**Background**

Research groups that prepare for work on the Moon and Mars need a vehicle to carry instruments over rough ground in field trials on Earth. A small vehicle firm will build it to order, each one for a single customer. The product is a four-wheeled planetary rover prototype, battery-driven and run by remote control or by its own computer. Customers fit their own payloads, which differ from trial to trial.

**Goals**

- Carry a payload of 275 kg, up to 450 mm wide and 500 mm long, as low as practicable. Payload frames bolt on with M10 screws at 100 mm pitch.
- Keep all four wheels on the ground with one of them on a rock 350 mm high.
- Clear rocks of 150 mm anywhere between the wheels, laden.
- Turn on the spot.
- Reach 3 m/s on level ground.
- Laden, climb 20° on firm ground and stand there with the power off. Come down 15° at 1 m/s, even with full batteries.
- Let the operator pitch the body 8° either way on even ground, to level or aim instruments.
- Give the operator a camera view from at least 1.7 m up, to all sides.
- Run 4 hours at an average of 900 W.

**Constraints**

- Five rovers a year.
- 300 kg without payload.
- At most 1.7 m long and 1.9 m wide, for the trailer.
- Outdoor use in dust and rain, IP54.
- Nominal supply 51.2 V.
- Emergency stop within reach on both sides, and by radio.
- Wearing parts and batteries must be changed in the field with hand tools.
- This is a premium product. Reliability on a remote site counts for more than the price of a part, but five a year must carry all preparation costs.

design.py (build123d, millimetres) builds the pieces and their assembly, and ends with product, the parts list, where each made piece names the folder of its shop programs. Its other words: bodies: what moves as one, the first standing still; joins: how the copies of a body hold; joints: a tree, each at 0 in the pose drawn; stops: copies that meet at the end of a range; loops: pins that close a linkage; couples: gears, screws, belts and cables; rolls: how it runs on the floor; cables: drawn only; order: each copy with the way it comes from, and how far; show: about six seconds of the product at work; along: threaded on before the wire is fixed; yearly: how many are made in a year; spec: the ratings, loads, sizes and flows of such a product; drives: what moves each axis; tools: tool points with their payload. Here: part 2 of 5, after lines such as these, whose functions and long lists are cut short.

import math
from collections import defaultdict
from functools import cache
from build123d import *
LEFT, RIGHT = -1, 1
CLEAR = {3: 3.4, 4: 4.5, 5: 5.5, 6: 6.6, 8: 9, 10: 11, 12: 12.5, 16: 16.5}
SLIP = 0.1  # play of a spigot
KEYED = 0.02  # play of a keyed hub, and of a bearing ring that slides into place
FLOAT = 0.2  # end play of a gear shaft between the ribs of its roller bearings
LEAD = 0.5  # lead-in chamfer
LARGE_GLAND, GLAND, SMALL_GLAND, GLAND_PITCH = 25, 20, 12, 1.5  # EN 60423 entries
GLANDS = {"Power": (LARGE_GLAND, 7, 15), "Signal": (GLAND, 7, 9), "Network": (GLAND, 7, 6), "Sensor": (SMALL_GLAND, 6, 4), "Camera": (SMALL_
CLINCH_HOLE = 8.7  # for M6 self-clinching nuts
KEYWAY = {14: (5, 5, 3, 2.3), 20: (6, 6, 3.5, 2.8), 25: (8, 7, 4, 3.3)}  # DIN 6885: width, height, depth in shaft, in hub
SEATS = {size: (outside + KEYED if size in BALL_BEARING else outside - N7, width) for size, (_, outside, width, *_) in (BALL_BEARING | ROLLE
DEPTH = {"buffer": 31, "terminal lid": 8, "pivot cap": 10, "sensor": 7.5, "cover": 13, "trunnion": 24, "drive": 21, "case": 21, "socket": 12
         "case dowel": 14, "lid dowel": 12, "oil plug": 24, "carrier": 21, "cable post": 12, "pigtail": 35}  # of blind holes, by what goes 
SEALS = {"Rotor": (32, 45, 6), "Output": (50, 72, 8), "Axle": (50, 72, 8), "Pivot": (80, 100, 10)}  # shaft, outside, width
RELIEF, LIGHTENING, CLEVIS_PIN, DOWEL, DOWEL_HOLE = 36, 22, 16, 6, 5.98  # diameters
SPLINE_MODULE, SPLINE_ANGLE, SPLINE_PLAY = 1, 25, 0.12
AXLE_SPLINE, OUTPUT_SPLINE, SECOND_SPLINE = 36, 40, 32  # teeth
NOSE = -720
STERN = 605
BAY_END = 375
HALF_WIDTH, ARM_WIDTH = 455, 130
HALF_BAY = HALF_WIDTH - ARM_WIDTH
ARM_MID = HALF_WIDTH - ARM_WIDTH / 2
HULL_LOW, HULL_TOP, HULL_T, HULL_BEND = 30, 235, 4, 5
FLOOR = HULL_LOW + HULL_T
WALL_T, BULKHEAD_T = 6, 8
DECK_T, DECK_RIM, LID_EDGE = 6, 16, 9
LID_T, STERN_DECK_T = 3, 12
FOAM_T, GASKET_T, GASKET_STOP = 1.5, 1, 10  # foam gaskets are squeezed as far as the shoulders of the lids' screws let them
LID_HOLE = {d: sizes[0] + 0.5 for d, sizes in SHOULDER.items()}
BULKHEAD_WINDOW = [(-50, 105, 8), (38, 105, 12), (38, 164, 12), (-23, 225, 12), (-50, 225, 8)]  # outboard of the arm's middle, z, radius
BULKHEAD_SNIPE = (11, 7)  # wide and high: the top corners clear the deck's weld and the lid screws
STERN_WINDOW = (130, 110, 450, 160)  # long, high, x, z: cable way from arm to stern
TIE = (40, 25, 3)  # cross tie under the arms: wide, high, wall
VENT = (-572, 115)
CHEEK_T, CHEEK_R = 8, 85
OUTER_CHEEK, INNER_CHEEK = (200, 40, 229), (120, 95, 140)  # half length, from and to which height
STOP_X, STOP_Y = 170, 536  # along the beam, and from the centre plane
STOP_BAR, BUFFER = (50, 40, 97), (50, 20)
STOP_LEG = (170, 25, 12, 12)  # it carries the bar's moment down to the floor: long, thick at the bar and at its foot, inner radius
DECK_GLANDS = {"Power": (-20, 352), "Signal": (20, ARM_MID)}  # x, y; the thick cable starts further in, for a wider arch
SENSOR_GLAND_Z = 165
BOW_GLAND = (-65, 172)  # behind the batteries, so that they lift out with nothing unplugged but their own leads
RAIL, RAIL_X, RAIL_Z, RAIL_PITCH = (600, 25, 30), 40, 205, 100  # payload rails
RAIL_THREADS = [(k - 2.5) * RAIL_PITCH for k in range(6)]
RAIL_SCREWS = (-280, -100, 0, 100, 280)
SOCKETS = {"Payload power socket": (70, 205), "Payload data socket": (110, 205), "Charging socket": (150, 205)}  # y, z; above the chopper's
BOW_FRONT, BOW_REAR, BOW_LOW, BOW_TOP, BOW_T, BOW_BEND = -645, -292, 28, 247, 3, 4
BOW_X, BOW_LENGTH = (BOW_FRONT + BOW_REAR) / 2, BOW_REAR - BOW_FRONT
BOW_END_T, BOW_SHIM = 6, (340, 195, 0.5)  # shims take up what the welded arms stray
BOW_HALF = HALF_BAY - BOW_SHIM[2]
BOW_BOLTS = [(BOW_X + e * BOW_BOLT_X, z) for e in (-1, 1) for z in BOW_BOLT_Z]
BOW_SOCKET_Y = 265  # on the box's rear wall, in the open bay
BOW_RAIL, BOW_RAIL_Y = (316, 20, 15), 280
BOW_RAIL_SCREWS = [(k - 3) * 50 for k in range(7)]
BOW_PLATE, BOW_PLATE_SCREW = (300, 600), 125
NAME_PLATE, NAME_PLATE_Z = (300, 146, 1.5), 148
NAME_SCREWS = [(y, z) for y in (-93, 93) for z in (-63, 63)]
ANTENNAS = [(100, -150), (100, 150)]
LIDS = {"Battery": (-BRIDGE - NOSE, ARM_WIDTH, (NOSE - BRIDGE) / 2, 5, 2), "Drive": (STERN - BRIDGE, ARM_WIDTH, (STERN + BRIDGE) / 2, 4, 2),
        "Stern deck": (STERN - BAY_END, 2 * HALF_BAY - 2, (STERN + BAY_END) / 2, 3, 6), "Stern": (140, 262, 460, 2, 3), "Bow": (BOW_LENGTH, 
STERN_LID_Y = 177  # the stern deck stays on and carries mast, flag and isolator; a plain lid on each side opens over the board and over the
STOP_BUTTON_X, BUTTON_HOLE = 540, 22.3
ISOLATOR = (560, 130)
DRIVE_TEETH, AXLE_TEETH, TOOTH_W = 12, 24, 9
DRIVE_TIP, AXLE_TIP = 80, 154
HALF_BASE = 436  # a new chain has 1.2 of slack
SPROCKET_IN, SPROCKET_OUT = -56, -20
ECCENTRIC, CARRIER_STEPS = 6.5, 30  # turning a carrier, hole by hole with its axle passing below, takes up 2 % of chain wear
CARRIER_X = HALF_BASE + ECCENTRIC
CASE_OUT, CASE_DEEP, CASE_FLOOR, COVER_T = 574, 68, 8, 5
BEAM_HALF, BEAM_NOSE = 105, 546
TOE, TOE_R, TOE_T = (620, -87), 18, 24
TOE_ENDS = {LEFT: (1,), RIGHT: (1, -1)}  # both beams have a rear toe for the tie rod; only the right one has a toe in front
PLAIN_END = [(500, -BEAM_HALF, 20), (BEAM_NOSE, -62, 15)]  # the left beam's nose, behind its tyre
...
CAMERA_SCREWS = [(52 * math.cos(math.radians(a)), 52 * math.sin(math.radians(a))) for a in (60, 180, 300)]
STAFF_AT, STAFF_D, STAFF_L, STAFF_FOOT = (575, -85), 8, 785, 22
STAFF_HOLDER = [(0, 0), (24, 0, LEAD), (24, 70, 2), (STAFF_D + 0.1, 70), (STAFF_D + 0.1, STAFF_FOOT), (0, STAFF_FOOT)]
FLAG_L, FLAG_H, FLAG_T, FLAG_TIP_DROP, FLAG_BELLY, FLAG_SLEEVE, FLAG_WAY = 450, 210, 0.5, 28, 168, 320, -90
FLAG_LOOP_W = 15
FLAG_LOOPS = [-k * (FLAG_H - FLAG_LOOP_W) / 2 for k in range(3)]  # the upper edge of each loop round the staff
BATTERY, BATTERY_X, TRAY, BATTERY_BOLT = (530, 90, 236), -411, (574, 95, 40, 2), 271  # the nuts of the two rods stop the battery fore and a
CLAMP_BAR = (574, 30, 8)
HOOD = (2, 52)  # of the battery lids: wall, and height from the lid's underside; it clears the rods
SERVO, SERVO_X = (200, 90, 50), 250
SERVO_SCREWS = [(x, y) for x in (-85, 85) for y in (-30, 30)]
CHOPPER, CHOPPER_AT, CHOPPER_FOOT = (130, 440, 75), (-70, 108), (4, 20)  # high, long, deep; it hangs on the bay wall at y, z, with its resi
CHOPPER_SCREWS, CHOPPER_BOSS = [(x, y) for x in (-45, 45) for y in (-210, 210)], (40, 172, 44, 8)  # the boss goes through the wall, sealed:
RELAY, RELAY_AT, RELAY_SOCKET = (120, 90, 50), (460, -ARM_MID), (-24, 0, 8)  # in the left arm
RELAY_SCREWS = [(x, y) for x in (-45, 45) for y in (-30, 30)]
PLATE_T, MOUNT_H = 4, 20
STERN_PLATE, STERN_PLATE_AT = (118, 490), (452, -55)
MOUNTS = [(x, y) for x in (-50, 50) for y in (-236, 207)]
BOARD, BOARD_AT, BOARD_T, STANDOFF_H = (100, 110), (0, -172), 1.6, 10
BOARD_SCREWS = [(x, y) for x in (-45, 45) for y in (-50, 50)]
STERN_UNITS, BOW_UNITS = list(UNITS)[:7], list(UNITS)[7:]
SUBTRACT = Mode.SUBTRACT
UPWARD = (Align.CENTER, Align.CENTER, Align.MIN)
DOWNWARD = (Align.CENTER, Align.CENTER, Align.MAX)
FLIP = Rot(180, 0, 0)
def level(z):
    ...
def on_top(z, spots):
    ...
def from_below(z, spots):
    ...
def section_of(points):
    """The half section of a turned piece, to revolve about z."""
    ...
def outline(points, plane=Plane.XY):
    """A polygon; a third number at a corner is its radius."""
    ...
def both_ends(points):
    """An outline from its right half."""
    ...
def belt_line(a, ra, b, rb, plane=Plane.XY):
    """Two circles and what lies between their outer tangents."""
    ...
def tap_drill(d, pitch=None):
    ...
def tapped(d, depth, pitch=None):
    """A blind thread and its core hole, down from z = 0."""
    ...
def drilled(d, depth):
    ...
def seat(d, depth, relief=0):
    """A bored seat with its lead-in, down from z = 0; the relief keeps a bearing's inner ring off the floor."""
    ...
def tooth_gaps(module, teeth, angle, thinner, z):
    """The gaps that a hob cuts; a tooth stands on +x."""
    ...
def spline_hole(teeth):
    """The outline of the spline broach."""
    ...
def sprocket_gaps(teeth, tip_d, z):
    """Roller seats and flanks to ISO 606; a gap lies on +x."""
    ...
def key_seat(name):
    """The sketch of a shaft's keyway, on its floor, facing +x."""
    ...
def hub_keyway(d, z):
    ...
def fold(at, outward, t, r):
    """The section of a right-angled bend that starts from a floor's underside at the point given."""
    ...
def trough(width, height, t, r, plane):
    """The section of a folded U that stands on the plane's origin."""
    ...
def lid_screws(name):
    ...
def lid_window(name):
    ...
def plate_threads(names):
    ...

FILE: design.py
# ================================================================ Chassis
def make_hull():
    """Floor, outer walls, arm ends and stern wall, folded from one sheet; the corners are welded."""
    bend, high = HULL_BEND + HULL_T, HULL_TOP - HULL_LOW - HULL_BEND - HULL_T
    front, rear, side, end = NOSE + bend, STERN - bend, HALF_WIDTH - bend, HALF_WIDTH - HULL_T - 0.5
    with BuildPart() as hull:
        extrude(outline([(front, -side), (rear, -side), (rear, side), (front, side), (front, HALF_BAY), (BAY_END, HALF_BAY), (BAY_END, -HALF_BAY), (front, -HALF_BAY)], level(HULL_LOW)), HULL_T)
        extrude(fold((rear, side, HULL_LOW), (1, 0, 0), HULL_T, HULL_BEND), 2 * side, dir=(0, -1, 0))
        with Locations((STERN - HULL_T / 2, 0, HULL_TOP)):
            Box(HULL_T, 2 * end, high, align=DOWNWARD)
        for s in (LEFT, RIGHT):
            extrude(fold((front, s * side, HULL_LOW), (0, s, 0), HULL_T, HULL_BEND), rear - front, dir=(1, 0, 0))
            extrude(fold((front, s * HALF_BAY, HULL_LOW), (-1, 0, 0), HULL_T, HULL_BEND), side - HALF_BAY, dir=(0, s, 0))
            with Locations(((NOSE + STERN) / 2, s * (HALF_WIDTH - HULL_T / 2), HULL_TOP)):
                Box(STERN - NOSE, HULL_T, high, align=DOWNWARD)
            with Locations((NOSE + HULL_T / 2, s * (HALF_BAY + end) / 2, HULL_TOP)):
                Box(HULL_T, end - HALF_BAY, high, align=DOWNWARD)
        with Locations((0, 0, HULL_LOW)):  # notch for the pivot housings
            Box(2 * math.sqrt((PIVOT_D / 2 + 0.3) ** 2 - HULL_LOW ** 2), 2 * HALF_WIDTH, bend, align=UPWARD, mode=SUBTRACT)
        with BuildSketch(Plane.XZ):
            Circle(PIVOT_D / 2 + 0.1)
            with Locations(VENT):
                Circle(GLAND / 2)
        extrude(amount=HALF_WIDTH, both=True, mode=SUBTRACT)
        with BuildSketch(Plane.YZ.offset(STERN)):  # rear trim bearing
            with Locations(TRIM_AT):
                Circle(TRIM_SPIGOT / 2)
                with Locations(*TRIM_SCREWS):
                    Circle(CLEAR[6] / 2)
        extrude(amount=-HULL_T, mode=SUBTRACT)
        for thread, spots in FLOOR_SCREWS:
            with Locations(*on_top(FLOOR, spots)):
                add(drilled(CLEAR[thread], HULL_T), mode=SUBTRACT)
    return hull.part


BATTERY_BOLTS = [(BATTERY_X + e * BATTERY_BOLT, s * ARM_MID) for s in (LEFT, RIGHT) for e in (-1, 1)]
SERVO_BOLTS = [(a + x, b + y) for (a, b), spots in (((SERVO_X, -ARM_MID), SERVO_SCREWS), ((SERVO_X, ARM_MID), SERVO_SCREWS), (RELAY_AT, RELAY_SCREWS)) for x, y in spots]
MOUNT_BOLTS = [(STERN_PLATE_AT[0] + x, STERN_PLATE_AT[1] + y) for x, y in MOUNTS]
FLOOR_SCREWS = [(6, BATTERY_BOLTS + MOUNT_BOLTS), (5, SERVO_BOLTS)]
CLINCH_NUTS = [*BOW_BOLTS, *[(RAIL_X + x, RAIL_Z) for x in RAIL_SCREWS]]


def make_arm_wall():
    """The inner wall of an arm; x and y here are the chassis' x and z."""
    front, rear = NOSE + HULL_T, STERN - HULL_T
    with BuildPart() as wall:
        with BuildSketch():
            add(outline([(front, FLOOR, HULL_BEND), (rear, FLOOR, HULL_BEND), (rear, HULL_TOP), (front, HULL_TOP)]))
            Circle(PIVOT_D / 2 + 0.1, mode=SUBTRACT)
            with Locations(STERN_WINDOW[2:]):
                RectangleRounded(*STERN_WINDOW[:2], 15, mode=SUBTRACT)
            with Locations(*CLINCH_NUTS):
                Circle(CLINCH_HOLE / 2, mode=SUBTRACT)
            with Locations(BOW_GLAND):
                Circle(GLAND / 2, mode=SUBTRACT)
            with Locations((0, SENSOR_GLAND_Z)):
                Circle(SMALL_GLAND / 2, mode=SUBTRACT)
        extrude(amount=WALL_T)
    return wall.part


def on_bay_wall(spots):
    """Places on the chopper, as the chassis' y and z."""
    return [(CHOPPER_AT[0] + y, CHOPPER_AT[1] + x) for x, y in spots]


BAY_CLINCH_NUTS = [*[(TRIM_AT[0] + x, TRIM_AT[1] + y) for x, y in TRIM_SCREWS], *on_bay_wall(CHOPPER_SCREWS)]


def make_bay_wall():
    with BuildPart() as wall:
        with BuildSketch():
            add(outline(both_ends([(HALF_BAY, FLOOR), (HALF_BAY, HULL_TOP)])))
            with Locations(TRIM_AT):
                Circle(TRIM_SPIGOT / 2, mode=SUBTRACT)
            with Locations(*BAY_CLINCH_NUTS):
                Circle(CLINCH_HOLE / 2, mode=SUBTRACT)
            with Locations(*on_bay_wall([CHOPPER_BOSS[:2]])):
                Circle(CHOPPER_BOSS[2] / 2 + 0.5, mode=SUBTRACT)
            with Locations(*SOCKETS.values()):
                Circle(GLAND / 2, mode=SUBTRACT)
        extrude(amount=HULL_T)
    return wall.part


def make_bulkhead():
    inner, outer, (wide, high) = WALL_T - ARM_WIDTH / 2, ARM_WIDTH / 2 - HULL_T, BULKHEAD_SNIPE
    with BuildPart() as bulkhead:
        with BuildSketch():
            add(outline([(inner, FLOOR, HULL_BEND), (outer, FLOOR, HULL_BEND), (outer, HULL_TOP - high), (outer - wide, HULL_TOP), (inner + wide, HULL_TOP), (inner, HULL_TOP - high)]))
            add(outline(BULKHEAD_WINDOW), mode=SUBTRACT)
        extrude(amount=BULKHEAD_T)
    return bulkhead.part


def cheek(half, low, top):
    """A doubler that carries the pivot housing below the arm."""
    with BuildPart() as plate:
        with BuildSketch():
            add(outline(both_ends([(CHEEK_R * 0.6, -CHEEK_R, CHEEK_R * 0.6), (half, low, 20), (half, top, 10)])))
            Circle(PIVOT_D / 2 + 0.1, mode=SUBTRACT)
        extrude(amount=CHEEK_T)
    return plate.part


def make_outer_cheek():
    return cheek(*OUTER_CHEEK)


def make_inner_cheek():
    return cheek(*INNER_CHEEK)


DECK_LIDS = [("Battery", -ARM_MID), ("Battery", ARM_MID), ("Drive", -ARM_MID), ("Drive", ARM_MID), ("Stern deck", 0)]
STERN_LIDS = [("Stern", -STERN_LID_Y), ("Stern", STERN_LID_Y)]


def make_deck():
    """The flange that closes the top of the hull and takes the lids."""
    with BuildPart() as deck:
        with BuildSketch():
            add(outline([(NOSE, -HALF_WIDTH), (STERN, -HALF_WIDTH), (STERN, HALF_WIDTH), (NOSE, HALF_WIDTH), (NOSE, HALF_BAY), (BAY_END, HALF_BAY), (BAY_END, -HALF_BAY), (NOSE, -HALF_BAY)]))
            for name, y in DECK_LIDS:
                with Locations((LIDS[name][2], y)):
                    add(lid_window(name), mode=SUBTRACT)
                    with Locations(*lid_screws(name)):
                        Circle(5 / 2, mode=SUBTRACT)
            for kind, (x, y) in DECK_GLANDS.items():
                with Locations((x, -y), (x, y)):
                    Circle(GLANDS[kind][0] / 2, mode=SUBTRACT)
        extrude(amount=DECK_T)
    return deck.part


TIE_L = 2 * (HALF_WIDTH - HULL_BEND - HULL_T)


def make_cross_tie():
    with BuildPart() as tie:
        with BuildSketch():
            Rectangle(TIE[0], TIE[1])
            Rectangle(TIE[0] - 2 * TIE[2], TIE[1] - 2 * TIE[2], mode=SUBTRACT)
        extrude(amount=TIE_L / 2, both=True)
    return tie.part


STOP_STUD_Z = STOP_Y - HALF_WIDTH - CHEEK_T


def make_stop_bar():
    """An angle whose leg is welded all round to the cheek."""
    (wide, high, reach), (long, root, foot, radius) = STOP_BAR, STOP_LEG
    with BuildPart() as bar:
        extrude(outline([(high / 2, 0), (high / 2, reach), (-high / 2, reach), (-high / 2, root, radius), (high / 2 - long, foot), (high / 2 - long, 0)], Plane.YZ), wide / 2, both=True)
        with Locations(Pos(0, -STOP_BAR[1] / 2, STOP_STUD_Z) * Rot(90, 0, 0)):
            add(tapped(10, DEPTH["buffer"]), mode=SUBTRACT)
    return bar.part


def make_pivot_housing():
    with BuildPart() as housing:
        revolve(section_of(PIVOT_HOUSING), Axis.Z)
        with Locations(*from_below(PIVOT_ENDS[0], PIVOT_CAP_SCREWS)):
            add(tapped(5, DEPTH["pivot cap"]), mode=SUBTRACT)
    return housing.part


def make_pivot_cap():
    with BuildPart() as cap:
        revolve(section_of(PIVOT_CAP), Axis.Z)
        with Locations(*from_below(PIVOT_CAP_Z, PIVOT_CAP_SCREWS)):
            add(drilled(CLEAR[5], PIVOT_ENDS[0] - PIVOT_CAP_Z), mode=SUBTRACT)
        with Locations(*from_below(PIVOT_CAP_Z, SENSOR_SCREWS)):
            add(tapped(4, DEPTH["sensor"]), mode=SUBTRACT)
    return cap.part


def make_payload_rail():
    """Its back lies on y = 0; M10 threads at 100 pitch face up."""
    with BuildPart() as rail:
        Box(*RAIL, align=(Align.CENTER, Align.MIN, Align.CENTER))
        with Locations(*on_top(RAIL[2] / 2, [(x, RAIL[1] / 2) for x in RAIL_THREADS])):
            add(drilled(10, RAIL[2]), mode=SUBTRACT)
        with Locations(*[Pos(x, RAIL[1], 0) * Rot(-90, 0, 0) for x in RAIL_SCREWS]):
            add(drilled(CLEAR[6], RAIL[1]), mode=SUBTRACT)
    return rail.part


def lid(name, thickness, holes=(), screw_hole=LID_HOLE[5]):
    """A flat lid; holes are (diameter, places)."""
    with BuildPart() as plate:
        with BuildSketch():
            RectangleRounded(*LIDS[name][:2], 2)
            for d, spots in [(screw_hole, lid_screws(name)), *holes]:
                with Locations(*spots):
                    Circle(d / 2, mode=SUBTRACT)
        extrude(amount=thickness)
    return plate.part


def lid_frame(name, thickness, hole, corner):
    """The rim under a lid: its gasket, or a flange."""
    with BuildPart() as frame:
        with BuildSketch():
            RectangleRounded(*LIDS[name][:2], corner)
            add(lid_window(name), mode=SUBTRACT)
            with Locations(*lid_screws(name)):
                Circle(hole / 2, mode=SUBTRACT)
        extrude(amount=thickness)
    return frame.part


def make_battery_lid():
    """A hood of thin sheet is welded into it, for the batteries rise above the deck."""
    wall, high = HOOD
    with BuildPart() as cover:
        add(lid("Battery", LID_T))
        with BuildSketch():
            add(lid_window("Battery"))
        extrude(amount=high)
        fillet(cover.edges().group_by(Axis.Z)[-1], wall)
        with BuildSketch():
            add(lid_window("Battery"))
            offset(amount=-wall)
        extrude(amount=high - wall, mode=SUBTRACT)
    return cover.part


def make_drive_lid():
    return lid("Drive", LID_T, [(BUTTON_HOLE, [(STOP_BUTTON_X - LIDS["Drive"][2], 0)])])


def on_stern_deck(spots):
    return [(x - LIDS["Stern deck"][2], y) for x, y in spots]


STERN_LID_SCREWS = on_stern_deck([(LIDS[name][2] + a, y + b) for name, y in STERN_LIDS for a, b in lid_screws(name)])
STERN_DECK_BOLTS = on_stern_deck([STAFF_AT, *[(MAST_X + x, y) for x, y in MAST_SCREWS]])


def make_stern_deck():
    with BuildPart() as deck:
        add(lid("Stern deck", STERN_DECK_T, [(GLAND, on_stern_deck([(CAMERA_SOCKET_X, 0)])), (CLEAR[6], STERN_DECK_BOLTS), (BUTTON_HOLE, on_stern_deck([ISOLATOR])), (5, STERN_LID_SCREWS)], CLEAR[5]))
        with BuildSketch():
            with Locations(*on_stern_deck([(LIDS[name][2], y) for name, y in STERN_LIDS])):
                add(lid_window("Stern"))
        extrude(amount=STERN_DECK_T, mode=SUBTRACT)
    return deck.part


def make_stern_lid():
    return lid("Stern", LID_T)


def make_bow_lid():
    return lid("Bow", LID_T, [(12.5, ANTENNAS)])


def make_battery_gasket():
    return lid_frame("Battery", FOAM_T, LID_HOLE[5], 2)


def make_drive_gasket():
    return lid_frame("Drive", FOAM_T, LID_HOLE[5], 2)


def make_stern_deck_gasket():
    return lid_frame("Stern deck", FOAM_T, GASKET_STOP, 2)


def make_stern_gasket():
    return lid_frame("Stern", FOAM_T, LID_HOLE[5], 2)


def make_bow_gasket():
    return lid_frame("Bow", FOAM_T, LID_HOLE[5], 2)


# ================================================================ Bow box
def make_bow_frame():
    return lid_frame("Bow", DECK_T, 5, 0.5)


BOW_RAIL_BOLTS = [(x, s * BOW_RAIL_Y) for s in (LEFT, RIGHT) for x in BOW_RAIL_SCREWS]
BOW_PLATE_BOLTS = [(e * BOW_PLATE_SCREW, s * BOW_RAIL_Y) for s in (LEFT, RIGHT) for e in (-1, 1)]


def make_bow_shell():
    with BuildPart() as shell:
        extrude(trough(BOW_LENGTH, BOW_TOP - BOW_LOW, BOW_T, BOW_BEND, Plane.XZ), BOW_HALF, both=True)
        with Locations(*on_top(BOW_T, BOW_RAIL_BOLTS)):
            add(drilled(CLEAR[6], BOW_T), mode=SUBTRACT)
        with Locations(*[Pos(-BOW_LENGTH / 2, y, NAME_PLATE_Z - BOW_LOW + z) * Rot(0, -90, 0) for y, z in NAME_SCREWS]):
            add(drilled(CLEAR[5], BOW_T), mode=SUBTRACT)
        with Locations(*[Pos(BOW_LENGTH / 2, s * BOW_SOCKET_Y, BOW_GLAND[1] - BOW_LOW) * Rot(0, 90, 0) for s in (LEFT, RIGHT)]):
            add(drilled(GLAND + 0.5, BOW_T), mode=SUBTRACT)
    return shell.part


def bow_side(half, thickness):
    """A plate between the bow box and an arm, with the holes of the bolts."""
    with BuildPart() as end:
        with BuildSketch():
            add(outline(both_ends(half)))
            with Locations(*[(x - BOW_X, z) for x, z in BOW_BOLTS]):
                Circle(7 / 2, mode=SUBTRACT)
        extrude(amount=thickness)
    return end.part


def make_bow_end():
    return bow_side([(BOW_LENGTH / 2 - BOW_T, BOW_LOW + BOW_T, BOW_BEND), (BOW_LENGTH / 2 - BOW_T, BOW_TOP)], BOW_END_T)


def make_bow_shim():
    length, height, thickness = BOW_SHIM
    return bow_side([(length / 2, HULL_TOP - height, 3), (length / 2, HULL_TOP, 3)], thickness)


def make_bow_rail():
    with BuildPart() as rail:
        Box(*BOW_RAIL, align=UPWARD)
        with Locations(*on_top(BOW_RAIL[2], [(x, 0) for x in [*BOW_RAIL_SCREWS, -BOW_PLATE_SCREW, BOW_PLATE_SCREW]])):
            add(drilled(6, BOW_RAIL[2]), mode=SUBTRACT)
    return rail.part


def drilled_plate(length, width, thickness, corner, holes):
    """A flat plate; holes are (diameter, places)."""
    with BuildPart() as plate:
        with BuildSketch():
            RectangleRounded(length, width, corner)
            for d, spots in holes:
                with Locations(*spots):
                    Circle(d / 2, mode=SUBTRACT)
        extrude(amount=thickness)
    return plate.part


def cover_gasket(cover, corner, window, d, screws):
    """The foam under a small cover; the window is (length, width, corner)."""
    with BuildPart() as gasket:
        add(drilled_plate(*cover[:2], FOAM_T, corner, [(LID_HOLE[d], screws)]))
        with BuildSketch():
            RectangleRounded(*window)
        extrude(amount=FOAM_T, mode=SUBTRACT)
    return gasket.part


def make_name_plate():
    return drilled_plate(*NAME_PLATE, 4, [(CLEAR[5], NAME_SCREWS)])


def make_bow_plate():
    return drilled_plate(*BOW_PLATE, PLATE_T, 8, [(CLEAR[6], BOW_PLATE_BOLTS), (4, plate_threads(BOW_UNITS))])


# ================================================================ Electrics
STANDOFFS = [(BOARD_AT[0] + x, BOARD_AT[1] + y) for x, y in BOARD_SCREWS]


def make_stern_plate():
    return drilled_plate(*STERN_PLATE, PLATE_T, 5, [(CLEAR[6], MOUNTS), (4, plate_threads(STERN_UNITS)), (3, STANDOFFS)])


def make_controller_board():
    return drilled_plate(*BOARD, BOARD_T, 3, [(3.2, BOARD_SCREWS)])


def make_battery_tray():
    with BuildPart() as tray:
        extrude(trough(TRAY[1], TRAY[2], TRAY[3], TRAY[3], Plane.YZ), TRAY[0] / 2, both=True)
        with Locations(*on_top(TRAY[3], [(-BATTERY_BOLT, 0), (BATTERY_BOLT, 0)])):
            add(drilled(CLEAR[6], TRAY[3]), mode=SUBTRACT)
    return tray.part


def make_clamp_bar():
    with BuildPart() as bar:
        Box(*CLAMP_BAR, align=UPWARD)
        with Locations(*on_top(CLAMP_BAR[2], [(-BATTERY_BOLT, 0), (BATTERY_BOLT, 0)])):
            add(drilled(CLEAR[6], CLAMP_BAR[2]), mode=SUBTRACT)
    return bar.part


# ================================================================ Walking beam
BEAM_BODY = [(BEAM_NOSE, 50, 15), (474, BEAM_HALF, 20)]
TOE_ROOT = (BEAM_NOSE, -30, 10)
TOE_SLOPE = math.atan2(TOE_ROOT[1] - TOE[1], TOE[0] - BEAM_NOSE) - math.asin(TOE_R / math.dist(TOE, TOE_ROOT[:2]))
TOE_END = [(BEAM_NOSE + (TOE_ROOT[1] + BEAM_HALF) / math.tan(TOE_SLOPE), -BEAM_HALF, TOE_R), TOE_ROOT]


def toe_holes(s):
    """The holes in a beam's toes, as (diameter, places)."""
    return [(d, [(e * x, y) for e in TOE_ENDS[s]]) for d, (x, y) in ((CLEAR[16], TOE), (TOE_WINDOW_D, TOE_WINDOW), (12, TOE_SMALL_HOLE))]


def beam_outline(s, z, toe=TOE_END):
    """The side view of a beam; toe is the lower corner of each end that has one."""
    ends = [[(e * x, *rest) for x, *rest in [*(toe if e in TOE_ENDS[s] else PLAIN_END), *BEAM_BODY][::e]] for e in (1, -1)]
    return outline(ends[0] + ends[1], level(z))


@cache
def chain_room(z, grow=0.0):
    """The chain cavity, drawn in at the middle for the trunnion's screws."""
    high, low, (x, y) = CAVITY_R, CAVITY_R + ECCENTRIC, WAIST
    with BuildSketch(level(z)) as room:
        add(outline(both_ends([(x, -y, 7), (x, -high, 11), (CAVITY_DIP[0], -high, 300), (CAVITY_DIP[1], -low, 300), (CARRIER_X + low, -low, low - 2), (CARRIER_X + low, high, high - 2), (x, high, 11), (x, y, 7)])))
        if grow:
            offset(amount=grow)
    return room.sketch


CARRIERS = [(-CARRIER_X, 0), (CARRIER_X, 0)]
CARRIER_THREADS = [(a + x, y) for a, _ in CARRIERS for x, y in CARRIER_SCREWS]


def beam_case(s):
    with BuildPart() as case:
        extrude(beam_outline(s, -CASE_DEEP), TOE_T)
        extrude(beam_outline(s, -CASE_DEEP, TOE_NOTCH), CASE_DEEP)
        extrude(chain_room(-CASE_DEEP), CASE_DEEP - CASE_FLOOR, mode=SUBTRACT)
        with BuildSketch(level(-CASE_DEEP)):  # groove of the sealing cord
            add(chain_room(0, CORD_LAND + CORD_GROOVE[0] / 2))
            add(chain_room(0, CORD_LAND - CORD_GROOVE[0] / 2), mode=SUBTRACT)
        extrude(amount=CORD_GROOVE[1], mode=SUBTRACT)
        with Locations(*CARRIERS):  # pads of the carriers
            Cylinder(CARRIER_D / 2, CARRIER_PAD, align=UPWARD)
        with BuildSketch(level(CARRIER_PAD)):  # grooves of their O-rings
            with Locations(*CARRIERS):
                Circle((CARRIER_SEAL + CORD_GROOVE[0]) / 2)
                Circle((CARRIER_SEAL - CORD_GROOVE[0]) / 2, mode=SUBTRACT)
        extrude(amount=-CORD_GROOVE[1], mode=SUBTRACT)
        add(seat(SPIGOT, CASE_FLOOR), mode=SUBTRACT)
        with Locations(*on_top(CARRIER_PAD, CARRIERS)):
            add(seat(SPIGOT, CARRIER_PAD + CASE_FLOOR), mode=SUBTRACT)
        with Locations(*on_top(CARRIER_PAD, CARRIER_THREADS)):
            add(tapped(10, DEPTH["carrier"]), mode=SUBTRACT)
        with Locations(*on_top(0, DRIVE_SCREWS)):
            add(tapped(10, DEPTH["drive"]), mode=SUBTRACT)
        with Locations(*on_top(0, SLIPPER_SCREWS)):  # the drive's foot shuts these
            add(drilled(6, CASE_FLOOR), mode=SUBTRACT)
        for d, spots in toe_holes(s):
            with Locations(*from_below(-CASE_DEEP, spots)):
                add(drilled(d, TOE_T), mode=SUBTRACT)
        with Locations(*from_below(-CASE_DEEP, COVER_SCREWS)):
            add(tapped(6, DEPTH["cover"]), mode=SUBTRACT)
        with Locations(*from_below(-CASE_DEEP, TRUNNION_SCREWS)):
            add(tapped(10, DEPTH["trunnion"]), mode=SUBTRACT)
    return case.part


def make_left_beam_case():
    return beam_case(LEFT)


def make_right_beam_case():
    return beam_case(RIGHT)


def make_chain_slipper():
    """It lines the bottom of the cavity, under the slack runs of both chains; its back lies on z = 0."""
    (near, middle, far), low = SLIPPER_TOP, -BEAM_HALF
    with BuildPart() as slipper:
        with BuildSketch():
            with BuildLine():
                Polyline((0, near[1]), near)
                ThreePointArc(near, middle, far)
                Polyline(far, (far[0], low), (0, low), (0, near[1]))
            make_face()
            mirror(about=Plane.YZ)
            add(chain_room(0, -SLIPPER_GAP), mode=Mode.INTERSECT)
        extrude(amount=SLIPPER_W, dir=(0, 0, 1))
        with Locations(*on_top(SLIPPER_W, SLIPPER_SCREWS)):
            add(drilled(SLIPPER_HOLE, SLIPPER_W), mode=SUBTRACT)
            add(drilled(*SLIPPER_SEAT), mode=SUBTRACT)
    return slipper.part


def beam_cover(s):
    with BuildPart() as cover:
        with BuildSketch():
            add(beam_outline(s, 0))
            Circle(TRUNNION_PILOT / 2, mode=SUBTRACT)
            with Locations((-HALF_BASE, 0), (HALF_BASE, 0)):
                Circle(CAP_WINDOW / 2, mode=SUBTRACT)
                with Locations(*CAP_SCREWS):
                    Circle(5 / 2, mode=SUBTRACT)
            with Locations((-HATCH_X, HATCH_Y), (HATCH_X, HATCH_Y)):
                RectangleRounded(*HATCH_WINDOW, mode=SUBTRACT)
                with Locations(*HATCH_SCREWS):
                    Circle(5 / 2, mode=SUBTRACT)
            for d, spots in [(CLEAR[6], COVER_SCREWS), (CLEAR[10], TRUNNION_SCREWS), *toe_holes(s)]:
                with Locations(*spots):
                    Circle(d / 2, mode=SUBTRACT)
        extrude(amount=COVER_T)
    return cover.part


def make_left_beam_cover():
    return beam_cover(LEFT)


def make_right_beam_cover():
    return beam_cover(RIGHT)


def make_axle_cap():
    return drilled_plate(*CAP, 10, [(LID_HOLE[5], CAP_SCREWS), (6, [(0, 0)])])


def make_axle_gasket():
    return drilled_plate(*CAP[:2], FOAM_T, 10, [(LID_HOLE[5], CAP_SCREWS), (CAP_WINDOW, [(0, 0)])])


def make_chain_hatch():
    return drilled_plate(*HATCH, 9, [(LID_HOLE[5], HATCH_SCREWS)])


def make_hatch_gasket():
    return cover_gasket(HATCH, 9, HATCH_WINDOW, 5, HATCH_SCREWS)


def make_trunnion():
    with BuildPart() as trunnion:
        revolve(section_of(TRUNNION), Axis.Z)
        with Locations(*on_top(COVER_FACE, TRUNNION_SCREWS)):
            add(drilled(CLEAR[10], COVER_FACE - TRUNNION_BACK), mode=SUBTRACT)
    return trunnion.part


def make_axle_carrier():
    """The axle runs on z; spigot and flange stand off toward +x."""
    with BuildPart() as carrier:
        revolve(section_of(CARRIER), Axis.Z)
        with Locations((ECCENTRIC, 0)):
            add(turned([(0, -CASE_FLOOR), (SPIGOT - SLIP, -CASE_FLOOR, LEAD), (SPIGOT - SLIP, CARRIER_PAD), (CARRIER_D, CARRIER_PAD), (CARRIER_D, HUB_BACK), (0, HUB_BACK)]), mode=Mode.INTERSECT)
            with Locations(*on_top(CARRIER_TOP, CARRIER_HOLES)):
                add(drilled(CLEAR[10], CARRIER_T), mode=SUBTRACT)
        with Locations(radial(180, CARRIER_BARREL / 2, NIPPLE_Z)):  # the grease goes in between the bearings, and out through the inner one
            add(drilled(6, (CARRIER_BARREL - CARRIER_BORE) / 2 + 1), mode=SUBTRACT)
    return carrier.part

def make_axle():
    with BuildPart() as axle:
        revolve(section_of(AXLE), Axis.Z)
        extrude(tooth_gaps(SPLINE_MODULE, AXLE_SPLINE, SPLINE_ANGLE, 0, AXLE_SPLINE_Z[0]), AXLE_SPLINE_Z[1] - AXLE_SPLINE_Z[0], mode=SUBTRACT)
        with Locations(*on_top(HUB_FACE, STUDS)):
            add(drilled(STUD_HOLE, HUB_FACE - HUB_BACK), mode=SUBTRACT)
    return axle.part


def turned(points):
    with BuildPart() as piece:
        revolve(section_of(points), Axis.Z)
    return piece.part


def make_magnet_holder():  # keeps the steel away from the sensor's magnet
    return turned(MAGNET_HOLDER)


def make_axle_spacer():
    return turned(AXLE_SPACER)


def make_cone_spacer():
    return turned(CONE_SPACER)


def make_axle_sprocket():
    with BuildPart() as sprocket:
        revolve(section_of(AXLE_SPROCKET), Axis.Z)
        extrude(sprocket_gaps(AXLE_TEETH, AXLE_TIP, 0), TOOTH_W, mode=SUBTRACT)
        extrude(outline(spline_hole(AXLE_SPLINE)), SPROCKET_L, mode=SUBTRACT)
        with Locations(*on_top(TOOTH_W, SPROCKET_HOLES)):
            add(drilled(LIGHTENING, TOOTH_W), mode=SUBTRACT)
    return sprocket.part


# ================================================================ Drive unit
def oil_port(name):
    """The mouth of a port, with z pointing out of the case."""
    angle, r, aside, z, _ = OIL_PORTS[name]
    return radial(angle, r, z) * Pos(0, aside)


def drive_socket(e):
    """The seat of a socket, with z pointing out of the case."""
    return Pos(e * SOCKET_X, DRIVE_TOP, SOCKET_Z) * Rot(-90, 0, 0)


DUCT_L = math.dist((SOCKET_X, DUCT_Y, SOCKET_Z), (*DUCTS[1], GEAR_LID))


def duct_mouth(e):
    """Where a slanted duct meets the motor case, with z pointing out along it."""
    mouth = Vector(*DUCTS[e > 0], GEAR_LID)
    return Plane(mouth, z_dir=mouth - (e * SOCKET_X, DUCT_Y, SOCKET_Z)).location


def drive_outline(z):
    return belt_line((0, 0), DRIVE_LOW_R, (0, DRIVE_HIGH_Y), DRIVE_HIGH_R, level(z))


def fin_gaps(roots, z, keel=False):
    """The gaps between the fins, each from outside the housing to its root."""
    long = 2 * DRIVE_HIGH_R
    with BuildSketch(level(z)) as gaps:
        for y, root in zip(FIN_ROWS, roots):
            with Locations(*[(e * (root + long / 2), y) for e in (-1, 1)] if root else [(0, y)]):
                SlotOverall(long if root else 2 * long, FIN_GAP)
        if keel:
            with Locations(*[(e * KEEL_GAPS[0], KEEL_GAPS[1] - long / 2) for e in (-1, 1)]):
                SlotOverall(long, FIN_GAP, rotation=90)
    return gaps.sketch


def make_gear_case():
    with BuildPart() as case:
        extrude(drive_outline(0), GEAR_LID)
        for (wide, top), y in ((SOCKET_PAD, DRIVE_TOP), ((DRAIN_PAD[0], RIB_FOOT), DRAIN_PAD[1])):  # their flanks run out into the round at 45 degrees
            with BuildSketch() as pad:
                add(drive_outline(0))
                add(outline(both_ends([(wide / 2 + PAD_FLANK, y - math.copysign(PAD_FLANK, y)), (wide / 2, y)])))
                fillet([v for v in pad.vertices() if 0.1 < abs(v.Y - y) < PAD_FLANK], 12)
            extrude(amount=top, dir=(0, 0, 1))
        extrude(fin_gaps(SIDE_ROOTS, RIB_FOOT, keel=True), GEAR_LID - RIB_FOOT, mode=SUBTRACT)
        extrude(outline(both_ends(DRIVE_FOOT)), FOOT_T)
        revolve(section_of([(0, 0), (0, -CASE_FLOOR), (SPIGOT - SLIP, -CASE_FLOOR, LEAD), (SPIGOT - SLIP, 0)]), Axis.Z)
        with BuildSketch(level(GEAR_FLOOR)) as room:  # round the gears, and as wide on both sides
            for at, d in (((0, 0), TIPS[2][1]), (SECOND_SHAFT, TIPS[1][1]), ((-SECOND_SHAFT[0], SECOND_SHAFT[1]), TIPS[1][1]), (MOTOR, TIPS[0][0] + 12)):
                with Locations(at):
                    Circle(d / 2 + 2.5)
            fillet(room.vertices(), 10)
        extrude(amount=GEAR_LID - GEAR_FLOOR, mode=SUBTRACT)
        with Locations((0, 0, GEAR_FLOOR)):
            add(seat(*SEATS[209]), mode=SUBTRACT)
        with Locations(*from_below(-CASE_FLOOR, [(0, 0)])):
            add(seat(SEALS["Output"][1], CASE_FLOOR + OUTPUT_BEARING_Z), mode=SUBTRACT)
        with Locations(*on_top(GEAR_FLOOR, [FIRST_SHAFT, SECOND_SHAFT])):
            add(seat(*SEATS[204], RELIEF), mode=SUBTRACT)
        with Locations(*from_below(0, DRIVE_SCREWS)):
            add(drilled(CLEAR[10], FOOT_T), mode=SUBTRACT)
        for name, (*_, length) in OIL_PORTS.items():
            with Locations(oil_port(name)):
                add(drilled(tap_drill(*OIL_PLUG), length), mode=SUBTRACT)
                add(drilled(OIL_PLUG[0], DEPTH["oil plug"]), mode=SUBTRACT)
        with Locations(*on_top(GEAR_LID, CASE_SCREWS)):
            add(tapped(8, DEPTH["case"]), mode=SUBTRACT)
        with Locations(*on_top(GEAR_LID, CASE_DOWELS)):
            add(drilled(DOWEL_HOLE, DEPTH["case dowel"]), mode=SUBTRACT)
        with Locations(drive_socket(-1), drive_socket(1)):
            add(drilled(tap_drill(LARGE_GLAND, GLAND_PITCH), DEPTH["pigtail"]), mode=SUBTRACT)
            add(drilled(LARGE_GLAND, DEPTH["socket"]), mode=SUBTRACT)
        with Locations(*[duct_mouth(e) * Pos(0, 0, DUCT_D) for e in (-1, 1)]):
            add(drilled(DUCT_D, DUCT_L + DUCT_D), mode=SUBTRACT)
        with Locations(*from_below(0, POST_SCREWS)):
            add(tapped(6, DEPTH["cable post"]), mode=SUBTRACT)
    return case.part


def make_cable_post():
    wide, thick, low, high = CABLE_POST
    with BuildPart() as post:
        with BuildSketch():
            with Locations((0, (low + high) / 2)):
                RectangleRounded(wide, high - low, 10)
            with Locations(*POST_SCREWS):
                Circle(CLEAR[6] / 2, mode=SUBTRACT)
            with Locations((0, CLIP_Y)):
                Circle(6 / 2, mode=SUBTRACT)
        extrude(amount=thick)
    return post.part


def make_motor_case():
    """Lid of the gear case on one side; stator seat and terminal room on the other."""
    with BuildPart() as case:
        extrude(drive_outline(GEAR_LID), MOTOR_TOP - GEAR_LID)
        extrude(fin_gaps(SIDE_ROOTS, GEAR_LID, keel=True), MOTOR_TOP - GEAR_LID, mode=SUBTRACT)
        with BuildSketch(level(MOTOR_FLOOR)):  # terminal room and cable channels
            for (ax, ay), ra, (bx, by), rb in [*TERMINAL_ROOM, *[(a, CHANNEL_R, b, CHANNEL_R) for a, b in zip(CHANNEL, CHANNEL[1:])]]:
                for e in (-1, 1):
                    add(belt_line((e * ax, ay), ra, (e * bx, by), rb))
            with Locations(MOTOR):
                Circle(STATOR_D / 2 - 2)
        extrude(amount=MOTOR_TOP - MOTOR_FLOOR, mode=SUBTRACT)
        with Locations(*on_top(MOTOR_FLOOR, POSTS)):
            Cylinder(8, POST_TOP - MOTOR_FLOOR, align=UPWARD)
        with Locations(*on_top(POST_TOP, POSTS)):
            add(tapped(4, DEPTH["post"]), mode=SUBTRACT)
        with Locations((*MOTOR, MOTOR_TOP)):
            add(seat(STATOR_D + 0.1, MOTOR_TOP - STATOR_Z), mode=SUBTRACT)
        with Locations((0, MOTOR[1] - STATOR_D / 2, MOTOR_TOP)):
            Box(LEAD_SLOT[0], 40, LEAD_SLOT[1], align=DOWNWARD, mode=SUBTRACT)
        with Locations((*MOTOR, BEARING_BOSS[1])):
            Cylinder(BEARING_BOSS[0] / 2, BEARING_BOSS[1] - MOTOR_FLOOR, align=DOWNWARD)
            add(seat(*SEATS[6204]), mode=SUBTRACT)
            add(drilled(PINION_WAY, BEARING_BOSS[1] - GEAR_LID), mode=SUBTRACT)
        with Locations(*from_below(GEAR_LID, [MOTOR])):
            add(seat(SEALS["Rotor"][1], ROTOR_SEAL_Z + SEALS["Rotor"][2] - GEAR_LID), mode=SUBTRACT)
        with Locations(*from_below(GEAR_LID, [(0, 0), FIRST_SHAFT, SECOND_SHAFT])):
            add(seat(SEATS[204][0], SEATS[204][1] + FLOAT, RELIEF), mode=SUBTRACT)
        for d, depth, spots in ((CLEAR[8], MOTOR_TOP - GEAR_LID, CASE_SCREWS), (DOWEL + KEYED, DEPTH["lid dowel"], CASE_DOWELS[:1]), (DUCT_D, MOTOR_FLOOR - GEAR_LID, DUCTS)):
            with Locations(*from_below(GEAR_LID, spots)):
                add(drilled(d, depth), mode=SUBTRACT)
        extrude(belt_line(DOWEL_SLOT[0], DOWEL / 2 + KEYED, DOWEL_SLOT[1], DOWEL / 2 + KEYED, level(GEAR_LID)), DEPTH["lid dowel"], mode=SUBTRACT)
    return case.part


def radial(angle, r, z):
    """A place on a round face, with z pointing out of it."""
    return Rot(0, 0, angle) * Pos(r, 0, z) * Rot(0, 90, 0)


def make_end_shield():
    low = MOTOR_TOP - SHIELD_SPIGOT
    with BuildPart() as shield:
        extrude(drive_outline(MOTOR_TOP), FIN_TOP - MOTOR_TOP)
        fillet(shield.edges().group_by(Axis.Z)[-1], FIN_CROWN)
        extrude(fin_gaps(SIDE_ROOTS, MOTOR_TOP, keel=True), FIN_TOP - MOTOR_TOP, mode=SUBTRACT)
        with BuildSketch(level(SHIELD_TOP)):
            add(fin_gaps(FACE_ROOTS, 0))
            for y, side in ((FIN_ROWS[0] + FIN_PITCH - FIN_GAP / 2, Align.MIN), (FIN_ROWS[-1] - FIN_PITCH + FIN_GAP / 2, Align.MAX)):  # above the first fin and below the last
                with Locations((0, y)):
                    Rectangle(2 * DRIVE_HIGH_R, DRIVE_HIGH_R, align=(Align.CENTER, side))
            with Locations(MOTOR):
                Circle(CAN_ROOM / 2)
                Rectangle(CAN_NOTCH, MOTOR[1] - FIN_ROWS[3], align=(Align.CENTER, Align.MAX))
            with Locations(*CASE_SCREWS):
                Circle(SCREW_ROOM / 2)
        extrude(amount=FIN_TOP - SHIELD_TOP, mode=SUBTRACT)
        with Locations(MOTOR):
            add(turned([(SHAFT_WAY, low), (STATOR_D + 0.1 - SLIP, low, LEAD), (STATOR_D + 0.1 - SLIP, MOTOR_TOP), (CAN_RING, MOTOR_TOP), (CAN_RING, CAN_FOOT), (CAN_D, CAN_FOOT), (CAN_D, BRAKE_Z, LEAD), (SHAFT_WAY, BRAKE_Z)]))
            with Locations(*on_top(BRAKE_Z, [(0, 0)])):
                add(drilled(SHAFT_WAY, BRAKE_Z - low), mode=SUBTRACT)
            with Locations(*from_below(low, [(0, 0)])):
                add(seat(SEATS[6203][0], SHIELD_SPIGOT + SEATS[6203][1] + WAVE_WASHER[3]), mode=SUBTRACT)
            with Locations(*on_top(BRAKE_Z, BRAKE_SCREWS)):
                add(tapped(5, DEPTH["brake"]), mode=SUBTRACT)
            with Locations(*[radial(a, CAN_D / 2, CAN_SCREW_Z) for a in CAN_SCREW_ANGLES]):
                add(tapped(5, DEPTH["can"]), mode=SUBTRACT)
        with Locations((*LEAD_DUCT, BRAKE_Z)):  # way of the brake and encoder leads
            add(drilled(LEAD_DUCT_D, BRAKE_Z - low), mode=SUBTRACT)
        extrude(belt_line(LEAD_DUCT, LEAD_WAY[1] / 2, (0, LEAD_DUCT[1] - LEAD_WAY[0]), LEAD_WAY[1] / 2, level(low)), LEAD_WAY[2], mode=SUBTRACT)
        with BuildSketch(level(MOTOR_TOP)):
            with Locations((0, TERMINAL_Y)):
                RectangleRounded(*TERMINAL_WINDOW, 11)
            with Locations(*CASE_SCREWS):
                Circle(CLEAR[8] / 2)
        extrude(amount=FIN_TOP - MOTOR_TOP, mode=SUBTRACT)
        with Locations(*on_top(FIN_TOP, [(x, TERMINAL_Y + y) for x, y in TERMINAL_SCREWS])):
            add(tapped(4, DEPTH["terminal lid"]), mode=SUBTRACT)
    return shield.part


def make_terminal_lid():
    return drilled_plate(*TERMINAL_LID, 6, [(LID_HOLE[4], TERMINAL_SCREWS)])


def make_terminal_gasket():
    return cover_gasket(TERMINAL_LID, 6, (*TERMINAL_WINDOW, 11), 4, TERMINAL_SCREWS)


def make_brake_cover():
    with BuildPart() as can:
        revolve(section_of(BRAKE_COVER), Axis.Z)
        with Locations(*[radial(a, CAN_RING / 2, CAN_SCREW_Z) for a in CAN_SCREW_ANGLES]):
            add(drilled(CLEAR[5], 8), mode=SUBTRACT)
    return can.part


def make_drive_shaft():
    """The double sprocket is cut on the shaft."""
    with BuildPart() as shaft:
        revolve(section_of(DRIVE_SHAFT), Axis.Z)
        extrude(sprocket_gaps(DRIVE_TEETH, DRIVE_TIP, SPROCKET_IN), SPROCKET_L, mode=SUBTRACT)
        extrude(tooth_gaps(SPLINE_MODULE, OUTPUT_SPLINE, SPLINE_ANGLE, 0, OUTPUT_SPLINE_Z[0]), OUTPUT_SPLINE_Z[1] - OUTPUT_SPLINE_Z[0], mode=SUBTRACT)
    return shaft.part


def pinion_shaft(points, stage, keys):
    low, high = PINION_FACES[stage]
    with BuildPart() as shaft:
        revolve(section_of(points), Axis.Z)
        extrude(tooth_gaps(*STAGES[stage][:2], 20, BACKLASH, low), high - low, mode=SUBTRACT)
        for name in keys:
            extrude(key_seat(name), KEYWAY[KEYS[name][0]][1], mode=SUBTRACT)
    return shaft.part


def make_rotor_shaft():
    return pinion_shaft(ROTOR_SHAFT, 0, ["Rotor", "Brake"])


def make_first_pinion():
    return pinion_shaft(FIRST_PINION, 1, ["First"])


def make_second_pinion():
    with BuildPart() as shaft:
        add(pinion_shaft(SECOND_PINION, 2, []))
        extrude(tooth_gaps(SPLINE_MODULE, SECOND_SPLINE, SPLINE_ANGLE, 0, SECOND_SPLINE_Z[0]), SECOND_SPLINE_Z[1] - SECOND_SPLINE_Z[0], mode=SUBTRACT)
    return shaft.part


def gear_wheel(points, stage, bore, hub, holes=()):
    """A spur wheel; bore is the sketch of its keyway or spline."""
    low, high = WHEEL_FACES[stage]
    with BuildPart() as wheel:
        revolve(section_of(points), Axis.Z)
        extrude(tooth_gaps(STAGES[stage][0], STAGES[stage][2], 20, BACKLASH, low), high - low, mode=SUBTRACT)
        extrude(bore, hub[1] - hub[0], dir=(0, 0, 1), mode=SUBTRACT)
        if holes:
            with Locations(*on_top(high, holes)):
                add(drilled(LIGHTENING, high - low), mode=SUBTRACT)
    return wheel.part


def make_first_wheel():
    return gear_wheel(FIRST_WHEEL, 0, hub_keyway(25, FIRST_HUB[0]), FIRST_HUB)


def make_second_wheel():
    return gear_wheel(SECOND_WHEEL, 1, outline(spline_hole(SECOND_SPLINE), level(SECOND_HUB[0])), SECOND_HUB)


def make_output_wheel():
    return gear_wheel(OUTPUT_WHEEL, 2, outline(spline_hole(OUTPUT_SPLINE), level(OUTPUT_HUB[0])), OUTPUT_HUB, OUTPUT_WHEEL_HOLES)


def make_rotor_hub():
    with BuildPart() as hub:
        revolve(section_of(ROTOR_HUB), Axis.Z)
        extrude(hub_keyway(20, ROTOR_HUB_Z[0]), ROTOR_HUB_Z[1] - ROTOR_HUB_Z[0], mode=SUBTRACT)
    return hub.part


# ================================================================ Differential and pitch trim
def make_differential_link():
    """A box-section bar; a fork is welded into each end."""
    high, wide, wall = LINK
    with BuildPart() as link:
        with BuildSketch(Plane.YZ):
            with Locations((0, wide / 2)):
                Rectangle(high, wide)
                Rectangle(high - 2 * wall, wide - 2 * wall, mode=SUBTRACT)
        extrude(amount=LINK_FORK, both=True)
        Cylinder(LINK_HUB / 2, wide, align=UPWARD, mode=SUBTRACT)
    return link.part


FORK_REACH, FORK_W = LINK_HALF - LINK_FORK, FORK_GAP + 2 * FORK_CHEEK


def make_right_link_fork():
    """x runs out from the bar's end, and z along the bolt; collar and spigot are turned to suit the bar."""
    high, wide, wall = LINK
    with BuildPart() as fork:
        with BuildSketch():
            add(outline([(0, -LINK_EYE), (FORK_REACH, -LINK_EYE), (FORK_REACH, LINK_EYE), (0, LINK_EYE)]))
            with Locations((FORK_REACH, 0)):
                Circle(LINK_EYE)
                Circle(CLEAR[16] / 2, mode=SUBTRACT)
        extrude(amount=FORK_W / 2, both=True)
        Box(3 * FORK_REACH, 3 * LINK_EYE, FORK_GAP, mode=SUBTRACT)
        with BuildSketch(Plane.YZ):
            RectangleRounded(*FORK_COLLAR[1:], 6, rotation=-FORK_TILT)
        extrude(amount=FORK_COLLAR[0])
        with BuildSketch(Plane.YZ):
            RectangleRounded(high - 2 * wall - 0.6, wide - 2 * wall - 0.6, 4, rotation=-FORK_TILT)
        extrude(amount=-FORK_SPIGOT)
    return fork.part


def make_left_link_fork():
    with BuildPart() as fork:
        add(make_right_link_fork())
        mirror(about=Plane.XY, mode=Mode.REPLACE)
    return fork.part


def make_link_boss():
    return turned(LINK_BOSS)


PIN_FLATS = 36


def make_centre_pin():
    with BuildPart() as pin:
        revolve(section_of(CENTRE_PIN), Axis.Z)
        Box(PIN_FLATS, 50, PIN_END, align=UPWARD, mode=Mode.INTERSECT)
        with Locations((0, 0, PIN_END)):
            add(tapped(10, DEPTH["pin"]), mode=SUBTRACT)
    return pin.part


def make_trim_lever():
    with BuildPart() as lever:
        with BuildSketch() as face:
            add(belt_line((0, 0), 35, (LEVER_L, 0), 24))
            Circle(LEVER_HUB / 2)
            fillet(face.vertices().filter_by_position(Axis.X, LEVER_HUB / 4, LEVER_HUB / 2 - 1), 25)
            for d, spots in ((LEVER_PILOT[0], [(0, 0)]), (PIN_THREAD[0], [(LEVER_L, 0)]), (CLEAR[10], LEVER_SCREWS), (LEVER_DOWEL[0] - KEYED, [LEVER_PIN])):
                with Locations(*spots):
                    Circle(d / 2, mode=SUBTRACT)
        extrude(amount=LEVER_T)
        with Locations(*on_top(LEVER_T, LEVER_SCREWS)):
            add(drilled(*LEVER_SEAT), mode=SUBTRACT)
    return lever.part


TRIM_SPLINE_Z, FLANGE_PIN_HOLE = (CRANK_Z[0] + 1, -41), LEVER_DOWEL[0] + SLIP


def on_flange(spots):
    """Places on the lever, in the trim shaft's own frame."""
    return [Rot(0, 0, LEVER_WAY - CRANK_WAY) * at for at in on_top(LEVER_Z, spots)]


def make_trim_shaft():
    with BuildPart() as shaft:
        revolve(section_of(TRIM_SHAFT), Axis.Z)
        extrude(tooth_gaps(SPLINE_MODULE, AXLE_SPLINE, SPLINE_ANGLE, 0, TRIM_SPLINE_Z[0]), TRIM_SPLINE_Z[1] - TRIM_SPLINE_Z[0], mode=SUBTRACT)
        for d, spots in ((10, LEVER_SCREWS), (FLANGE_PIN_HOLE, [LEVER_PIN])):
            with Locations(*on_flange(spots)):
                add(drilled(d, FLANGE_T), mode=SUBTRACT)
    return shaft.part


CRANK_W, CRANK_EYE = CRANK_Z[1] - CRANK_Z[0], 18


def make_trim_crank():
    with BuildPart() as crank:
        with BuildSketch():
            add(belt_line((0, 0), 28, (CRANK_L, 0), CRANK_EYE))
            add(outline(spline_hole(AXLE_SPLINE)), mode=SUBTRACT)
            with Locations((CRANK_L, 0)):
                Circle(CLEVIS_PIN / 2, mode=SUBTRACT)
        extrude(amount=CRANK_W)
        with Locations((CRANK_GAP, 0, CRANK_W / 2)):
            Box(CRANK_L, 60, CRANK_W - 2 * CRANK_ARM, align=(Align.MIN, Align.CENTER, Align.CENTER), mode=SUBTRACT)
    return crank.part


CLEVIS_PIN_Z = ACTUATOR_AT[1] - FLOOR
CLEVIS_TOP = CLEVIS_PIN_Z + 20


def make_actuator_clevis():
    """An angle that is welded to the floor and to the stern wall, with a rebate for the bend between them."""
    corner = (Align.CENTER, Align.MIN, Align.MIN)
    with BuildPart() as clevis:
        with Locations((0, CLEVIS_BACK[0], 0)):
            Box(*CLEVIS_BASE, align=corner)
            Box(CLEVIS_BASE[0], CLEVIS_BACK[1], CLEVIS_TOP, align=corner)
            Box(CLEVIS_BASE[0], HULL_BEND, HULL_BEND, align=corner, mode=SUBTRACT)
        with BuildSketch(Plane.XZ):
            add(outline([(-34, CLEVIS_BASE[2]), (21, CLEVIS_BASE[2]), (21, CLEVIS_TOP), (-34, CLEVIS_TOP)]))
            with Locations((0, CLEVIS_PIN_Z)):
                Circle(CLEVIS_PIN / 2, mode=SUBTRACT)
        extrude(amount=CRANK_W / 2, both=True)
        with Locations((0, 0, CLEVIS_BASE[2])):
            Box(CLEVIS_BASE[0], CRANK_W - 2 * CRANK_ARM, 2 * CLEVIS_PIN_Z, align=UPWARD, mode=SUBTRACT)
    return clevis.part


def trim_bearing(points, flange_top, hole):
    with BuildPart() as housing:
        revolve(section_of(points), Axis.Z)
        with Locations(*on_top(flange_top, TRIM_SCREWS)):
            add(drilled(hole, 12), mode=SUBTRACT)
    return housing.part


def make_rear_trim_housing():
    return trim_bearing(REAR_BEARING, -HULL_T, 6)


def make_front_trim_housing():
    return trim_bearing(FRONT_BEARING, FRONT_FLANGE[1], 6 + TRIM_FLOAT)


ROD_THREAD = 26


def make_tie_rod():
    with BuildPart() as rod:
        revolve(section_of(TIE_ROD), Axis.Z)
        with Locations(Pos(0, 0, ROD_SEAT) * FLIP, Pos(0, 0, ROD_L - ROD_SEAT)):
            add(tapped(16, ROD_THREAD), mode=SUBTRACT)
    return rod.part


def make_toe_spacer():
    return turned(TOE_SPACER)

# ================================================================ Mast and flag
def make_mast_socket():
    with BuildPart() as socket:
        revolve(section_of(MAST_SOCKET), Axis.Z)
        with Locations(*on_top(MAST_FOOT, [(0, e * (MAST_FLATS + 10) / 2) for e in (-1, 1)])):
            Box(SOCKET_D, 10, 100, align=UPWARD, mode=SUBTRACT)
        with BuildSketch(Plane.YZ):  # the bolts draw this slit shut
            with Locations((0, MAST_SLIT[1] + 50)):
                SlotOverall(100, MAST_SLIT[0], rotation=90)
            with Locations((0, MAST_DRAIN[1])):
                Circle(MAST_DRAIN[0] / 2)
        extrude(amount=50, mode=SUBTRACT)
        with Locations(*from_below(0, MAST_SCREWS)):
            add(tapped(6, DEPTH["mast"]), mode=SUBTRACT)
        with Locations(*[radial(90, SOCKET_D / 2, z) for z in MAST_BOLTS]):
            add(drilled(MAST_BOLT_HOLE, SOCKET_D), mode=SUBTRACT)
    return socket.part


def make_mast():
    with BuildPart() as mast:
        with BuildSketch():
            Circle(MAST_D / 2)
            Circle(MAST_D / 2 - MAST_WALL, mode=SUBTRACT)
        extrude(amount=MAST_L)
        with Locations(*[radial(90, MAST_D / 2, z - MAST_FOOT) for z in MAST_BOLTS]):
            add(drilled(MAST_BOLT_HOLE, MAST_D), mode=SUBTRACT)
        with Locations(*[radial(way, MAST_D / 2, z) for way, z in MAST_GLANDS]):
            add(drilled(SMALL_GLAND, 2 * MAST_WALL), mode=SUBTRACT)
    return mast.part


def make_mast_head():
    with BuildPart() as head:
        revolve(section_of(MAST_HEAD), Axis.Z)
        with Locations(*on_top(HEAD_TOP, CAMERA_SCREWS)):
            add(drilled(CLEAR[5], HEAD_FLANGE), mode=SUBTRACT)
        with Locations(radial(HEAD_SCREW_WAY, HEAD_D / 2, HEAD_SCREW_Z)):
            add(drilled(6, 16), mode=SUBTRACT)
    return head.part


def make_staff_holder():
    with BuildPart() as holder:
        revolve(section_of(STAFF_HOLDER), Axis.Z)
        with Locations(FLIP):
            add(tapped(6, DEPTH["mast"]), mode=SUBTRACT)
    return holder.part


SLEEVE_R = STAFF_D / 2 + 0.05


def make_flag():
    """A pennant along x; three tabs of its hoist are rolled into loops along -y."""
    with BuildPart() as flag:
        with BuildSketch():
            with BuildLine():
                Polyline((FLAG_L, -FLAG_TIP_DROP - 4), (FLAG_L, -FLAG_TIP_DROP), (12, 0), (0, 0), (0, -FLAG_H), (12, -FLAG_H))
                ThreePointArc((12, -FLAG_H), (FLAG_L / 2, -FLAG_BELLY), (FLAG_L, -FLAG_TIP_DROP - 4))
            make_face()
        extrude(amount=FLAG_T)
        with BuildSketch(Plane.YZ):
            with Locations(*[(y, 0) for y in FLAG_LOOPS]):
                Rectangle(FLAG_LOOP_W, FLAG_T, align=(Align.MAX, Align.MIN))
        revolve(axis=Axis((0, 0, FLAG_T + SLEEVE_R), (0, 1, 0)), revolution_arc=FLAG_SLEEVE)
    return flag.part


# ================================================================ Bought: standard parts
FASTENERS = {
    "Deck screw, thread lock": "ISO4762 M5x20", "Name plate screw": "ISO7380 M5x12", "Bow screw, thread lock": "ISO4762 M6x20",
    "Plate screw, thread lock": "ISO7380 M6x12", "Mount screw, thread lock": "ISO7380 M6x10", "Rail screw, thread lock": "ISO4762 M6x35", "Servo screw, thread lock": "ISO7380 M5x12",
    "Unit screw, thread lock": "ISO7380 M4x8", "Board screw, thread lock": "ISO7380 M3x6", "Name plate nut": "ISO7040 M5", "Housing screw, thread lock": "ISO7380 M6x16",
    "Pivot cap screw, thread lock": "ISO4762 M5x12", "Sensor screw, thread lock": "ISO4762 M4x10", "Cover screw, thread lock": "ISO4762 M6x16",
    "Trunnion screw, thread lock": "ISO4762 M10x40", "Carrier screw, thread lock": "ISO4762 M10x30", "Drive screw, thread lock": "ISO4762 M10x30",
    "Case screw": "ISO4762 M8x120", "Terminal block screw, thread lock": "ISO4762 M4x25",
    "Brake screw, thread lock": "ISO4762 M5x55", "Encoder screw, thread lock": "ISO4762 M3x8", "Brake cover screw, thread lock": "ISO7380 M5x16", "Centre pin screw, thread lock": "ISO4017 M10x20",
    "Toe bolt": "ISO4014 M16x90", "Rod nut": "ISO7040 M16", "Jam nut": "ISO4035 M16", "Lever screw, thread lock": "ISO4762 M10x20",
    "Slipper screw, thread lock": "ISO4762 M6x60", "Post screw, thread lock": "ISO7380 M6x16", "Clip screw, thread lock": "ISO4762 M6x25", "Chopper screw, thread lock": "ISO7380 M6x12",
    "Mast screw, thread lock": "ISO4762 M6x25", "Mast bolt": "ISO4017 M8x80", "Mast nut": "ISO7040 M8", "Mast head screw, thread lock": "ISO4026 M6x16",
    "Encoder set screw, thread lock": "ISO4026 M3x4", "Camera screw, thread lock": "ISO4762 M5x16", "Battery rod": "ROD M6x266", "Battery nut": "ISO7040 M6",
    "Tray nut": "ISO4032 M6", "Clinch nut": "CLINCH M6"}
SHOULDER_SCREWS = {"Lid screw, thread lock": (5, LID_T + GASKET_T), "Hatch screw, thread lock": (5, COVER_T + GASKET_T), "Terminal lid screw, thread lock": (4, TERMINAL_LID[2] + GASKET_T)}  # thread, shoulder's length
HEADS = {"ISO4762": {3: (5.5, 3, 2.5), 4: (7, 4, 3), 5: (8.5, 5, 4), 6: (10, 6, 5), 8: (13, 8, 6), 10: (16, 10, 8)},  # across, high, key
         "ISO7380": {3: (5.7, 1.65, 2), 4: (7.6, 2.2, 2.5), 5: (9.5, 2.75, 3), 6: (10.5, 3.3, 4)},
         "ISO4017": {8: (13, 5.3), 10: (16, 6.4)}, "ISO4014": {16: (24, 10)}, "ISO4032": {6: (10, 5.2)}, "ISO4035": {16: (24, 8)},
         "ISO7040": {5: (8, 4.7, 6.2), 6: (10, 5.2, 7), 8: (13, 6.8, 9.2), 16: (24, 14.8, 19.6)}}


def hexagon(flats, z=0):
    with BuildSketch(level(z)) as face:
        RegularPolygon(flats / 2, 6, major_radius=False)
    return face.sketch


def ring(bore, outside, low, high):
    return [(bore, low), (outside, low), (outside, high), (bore, high)]
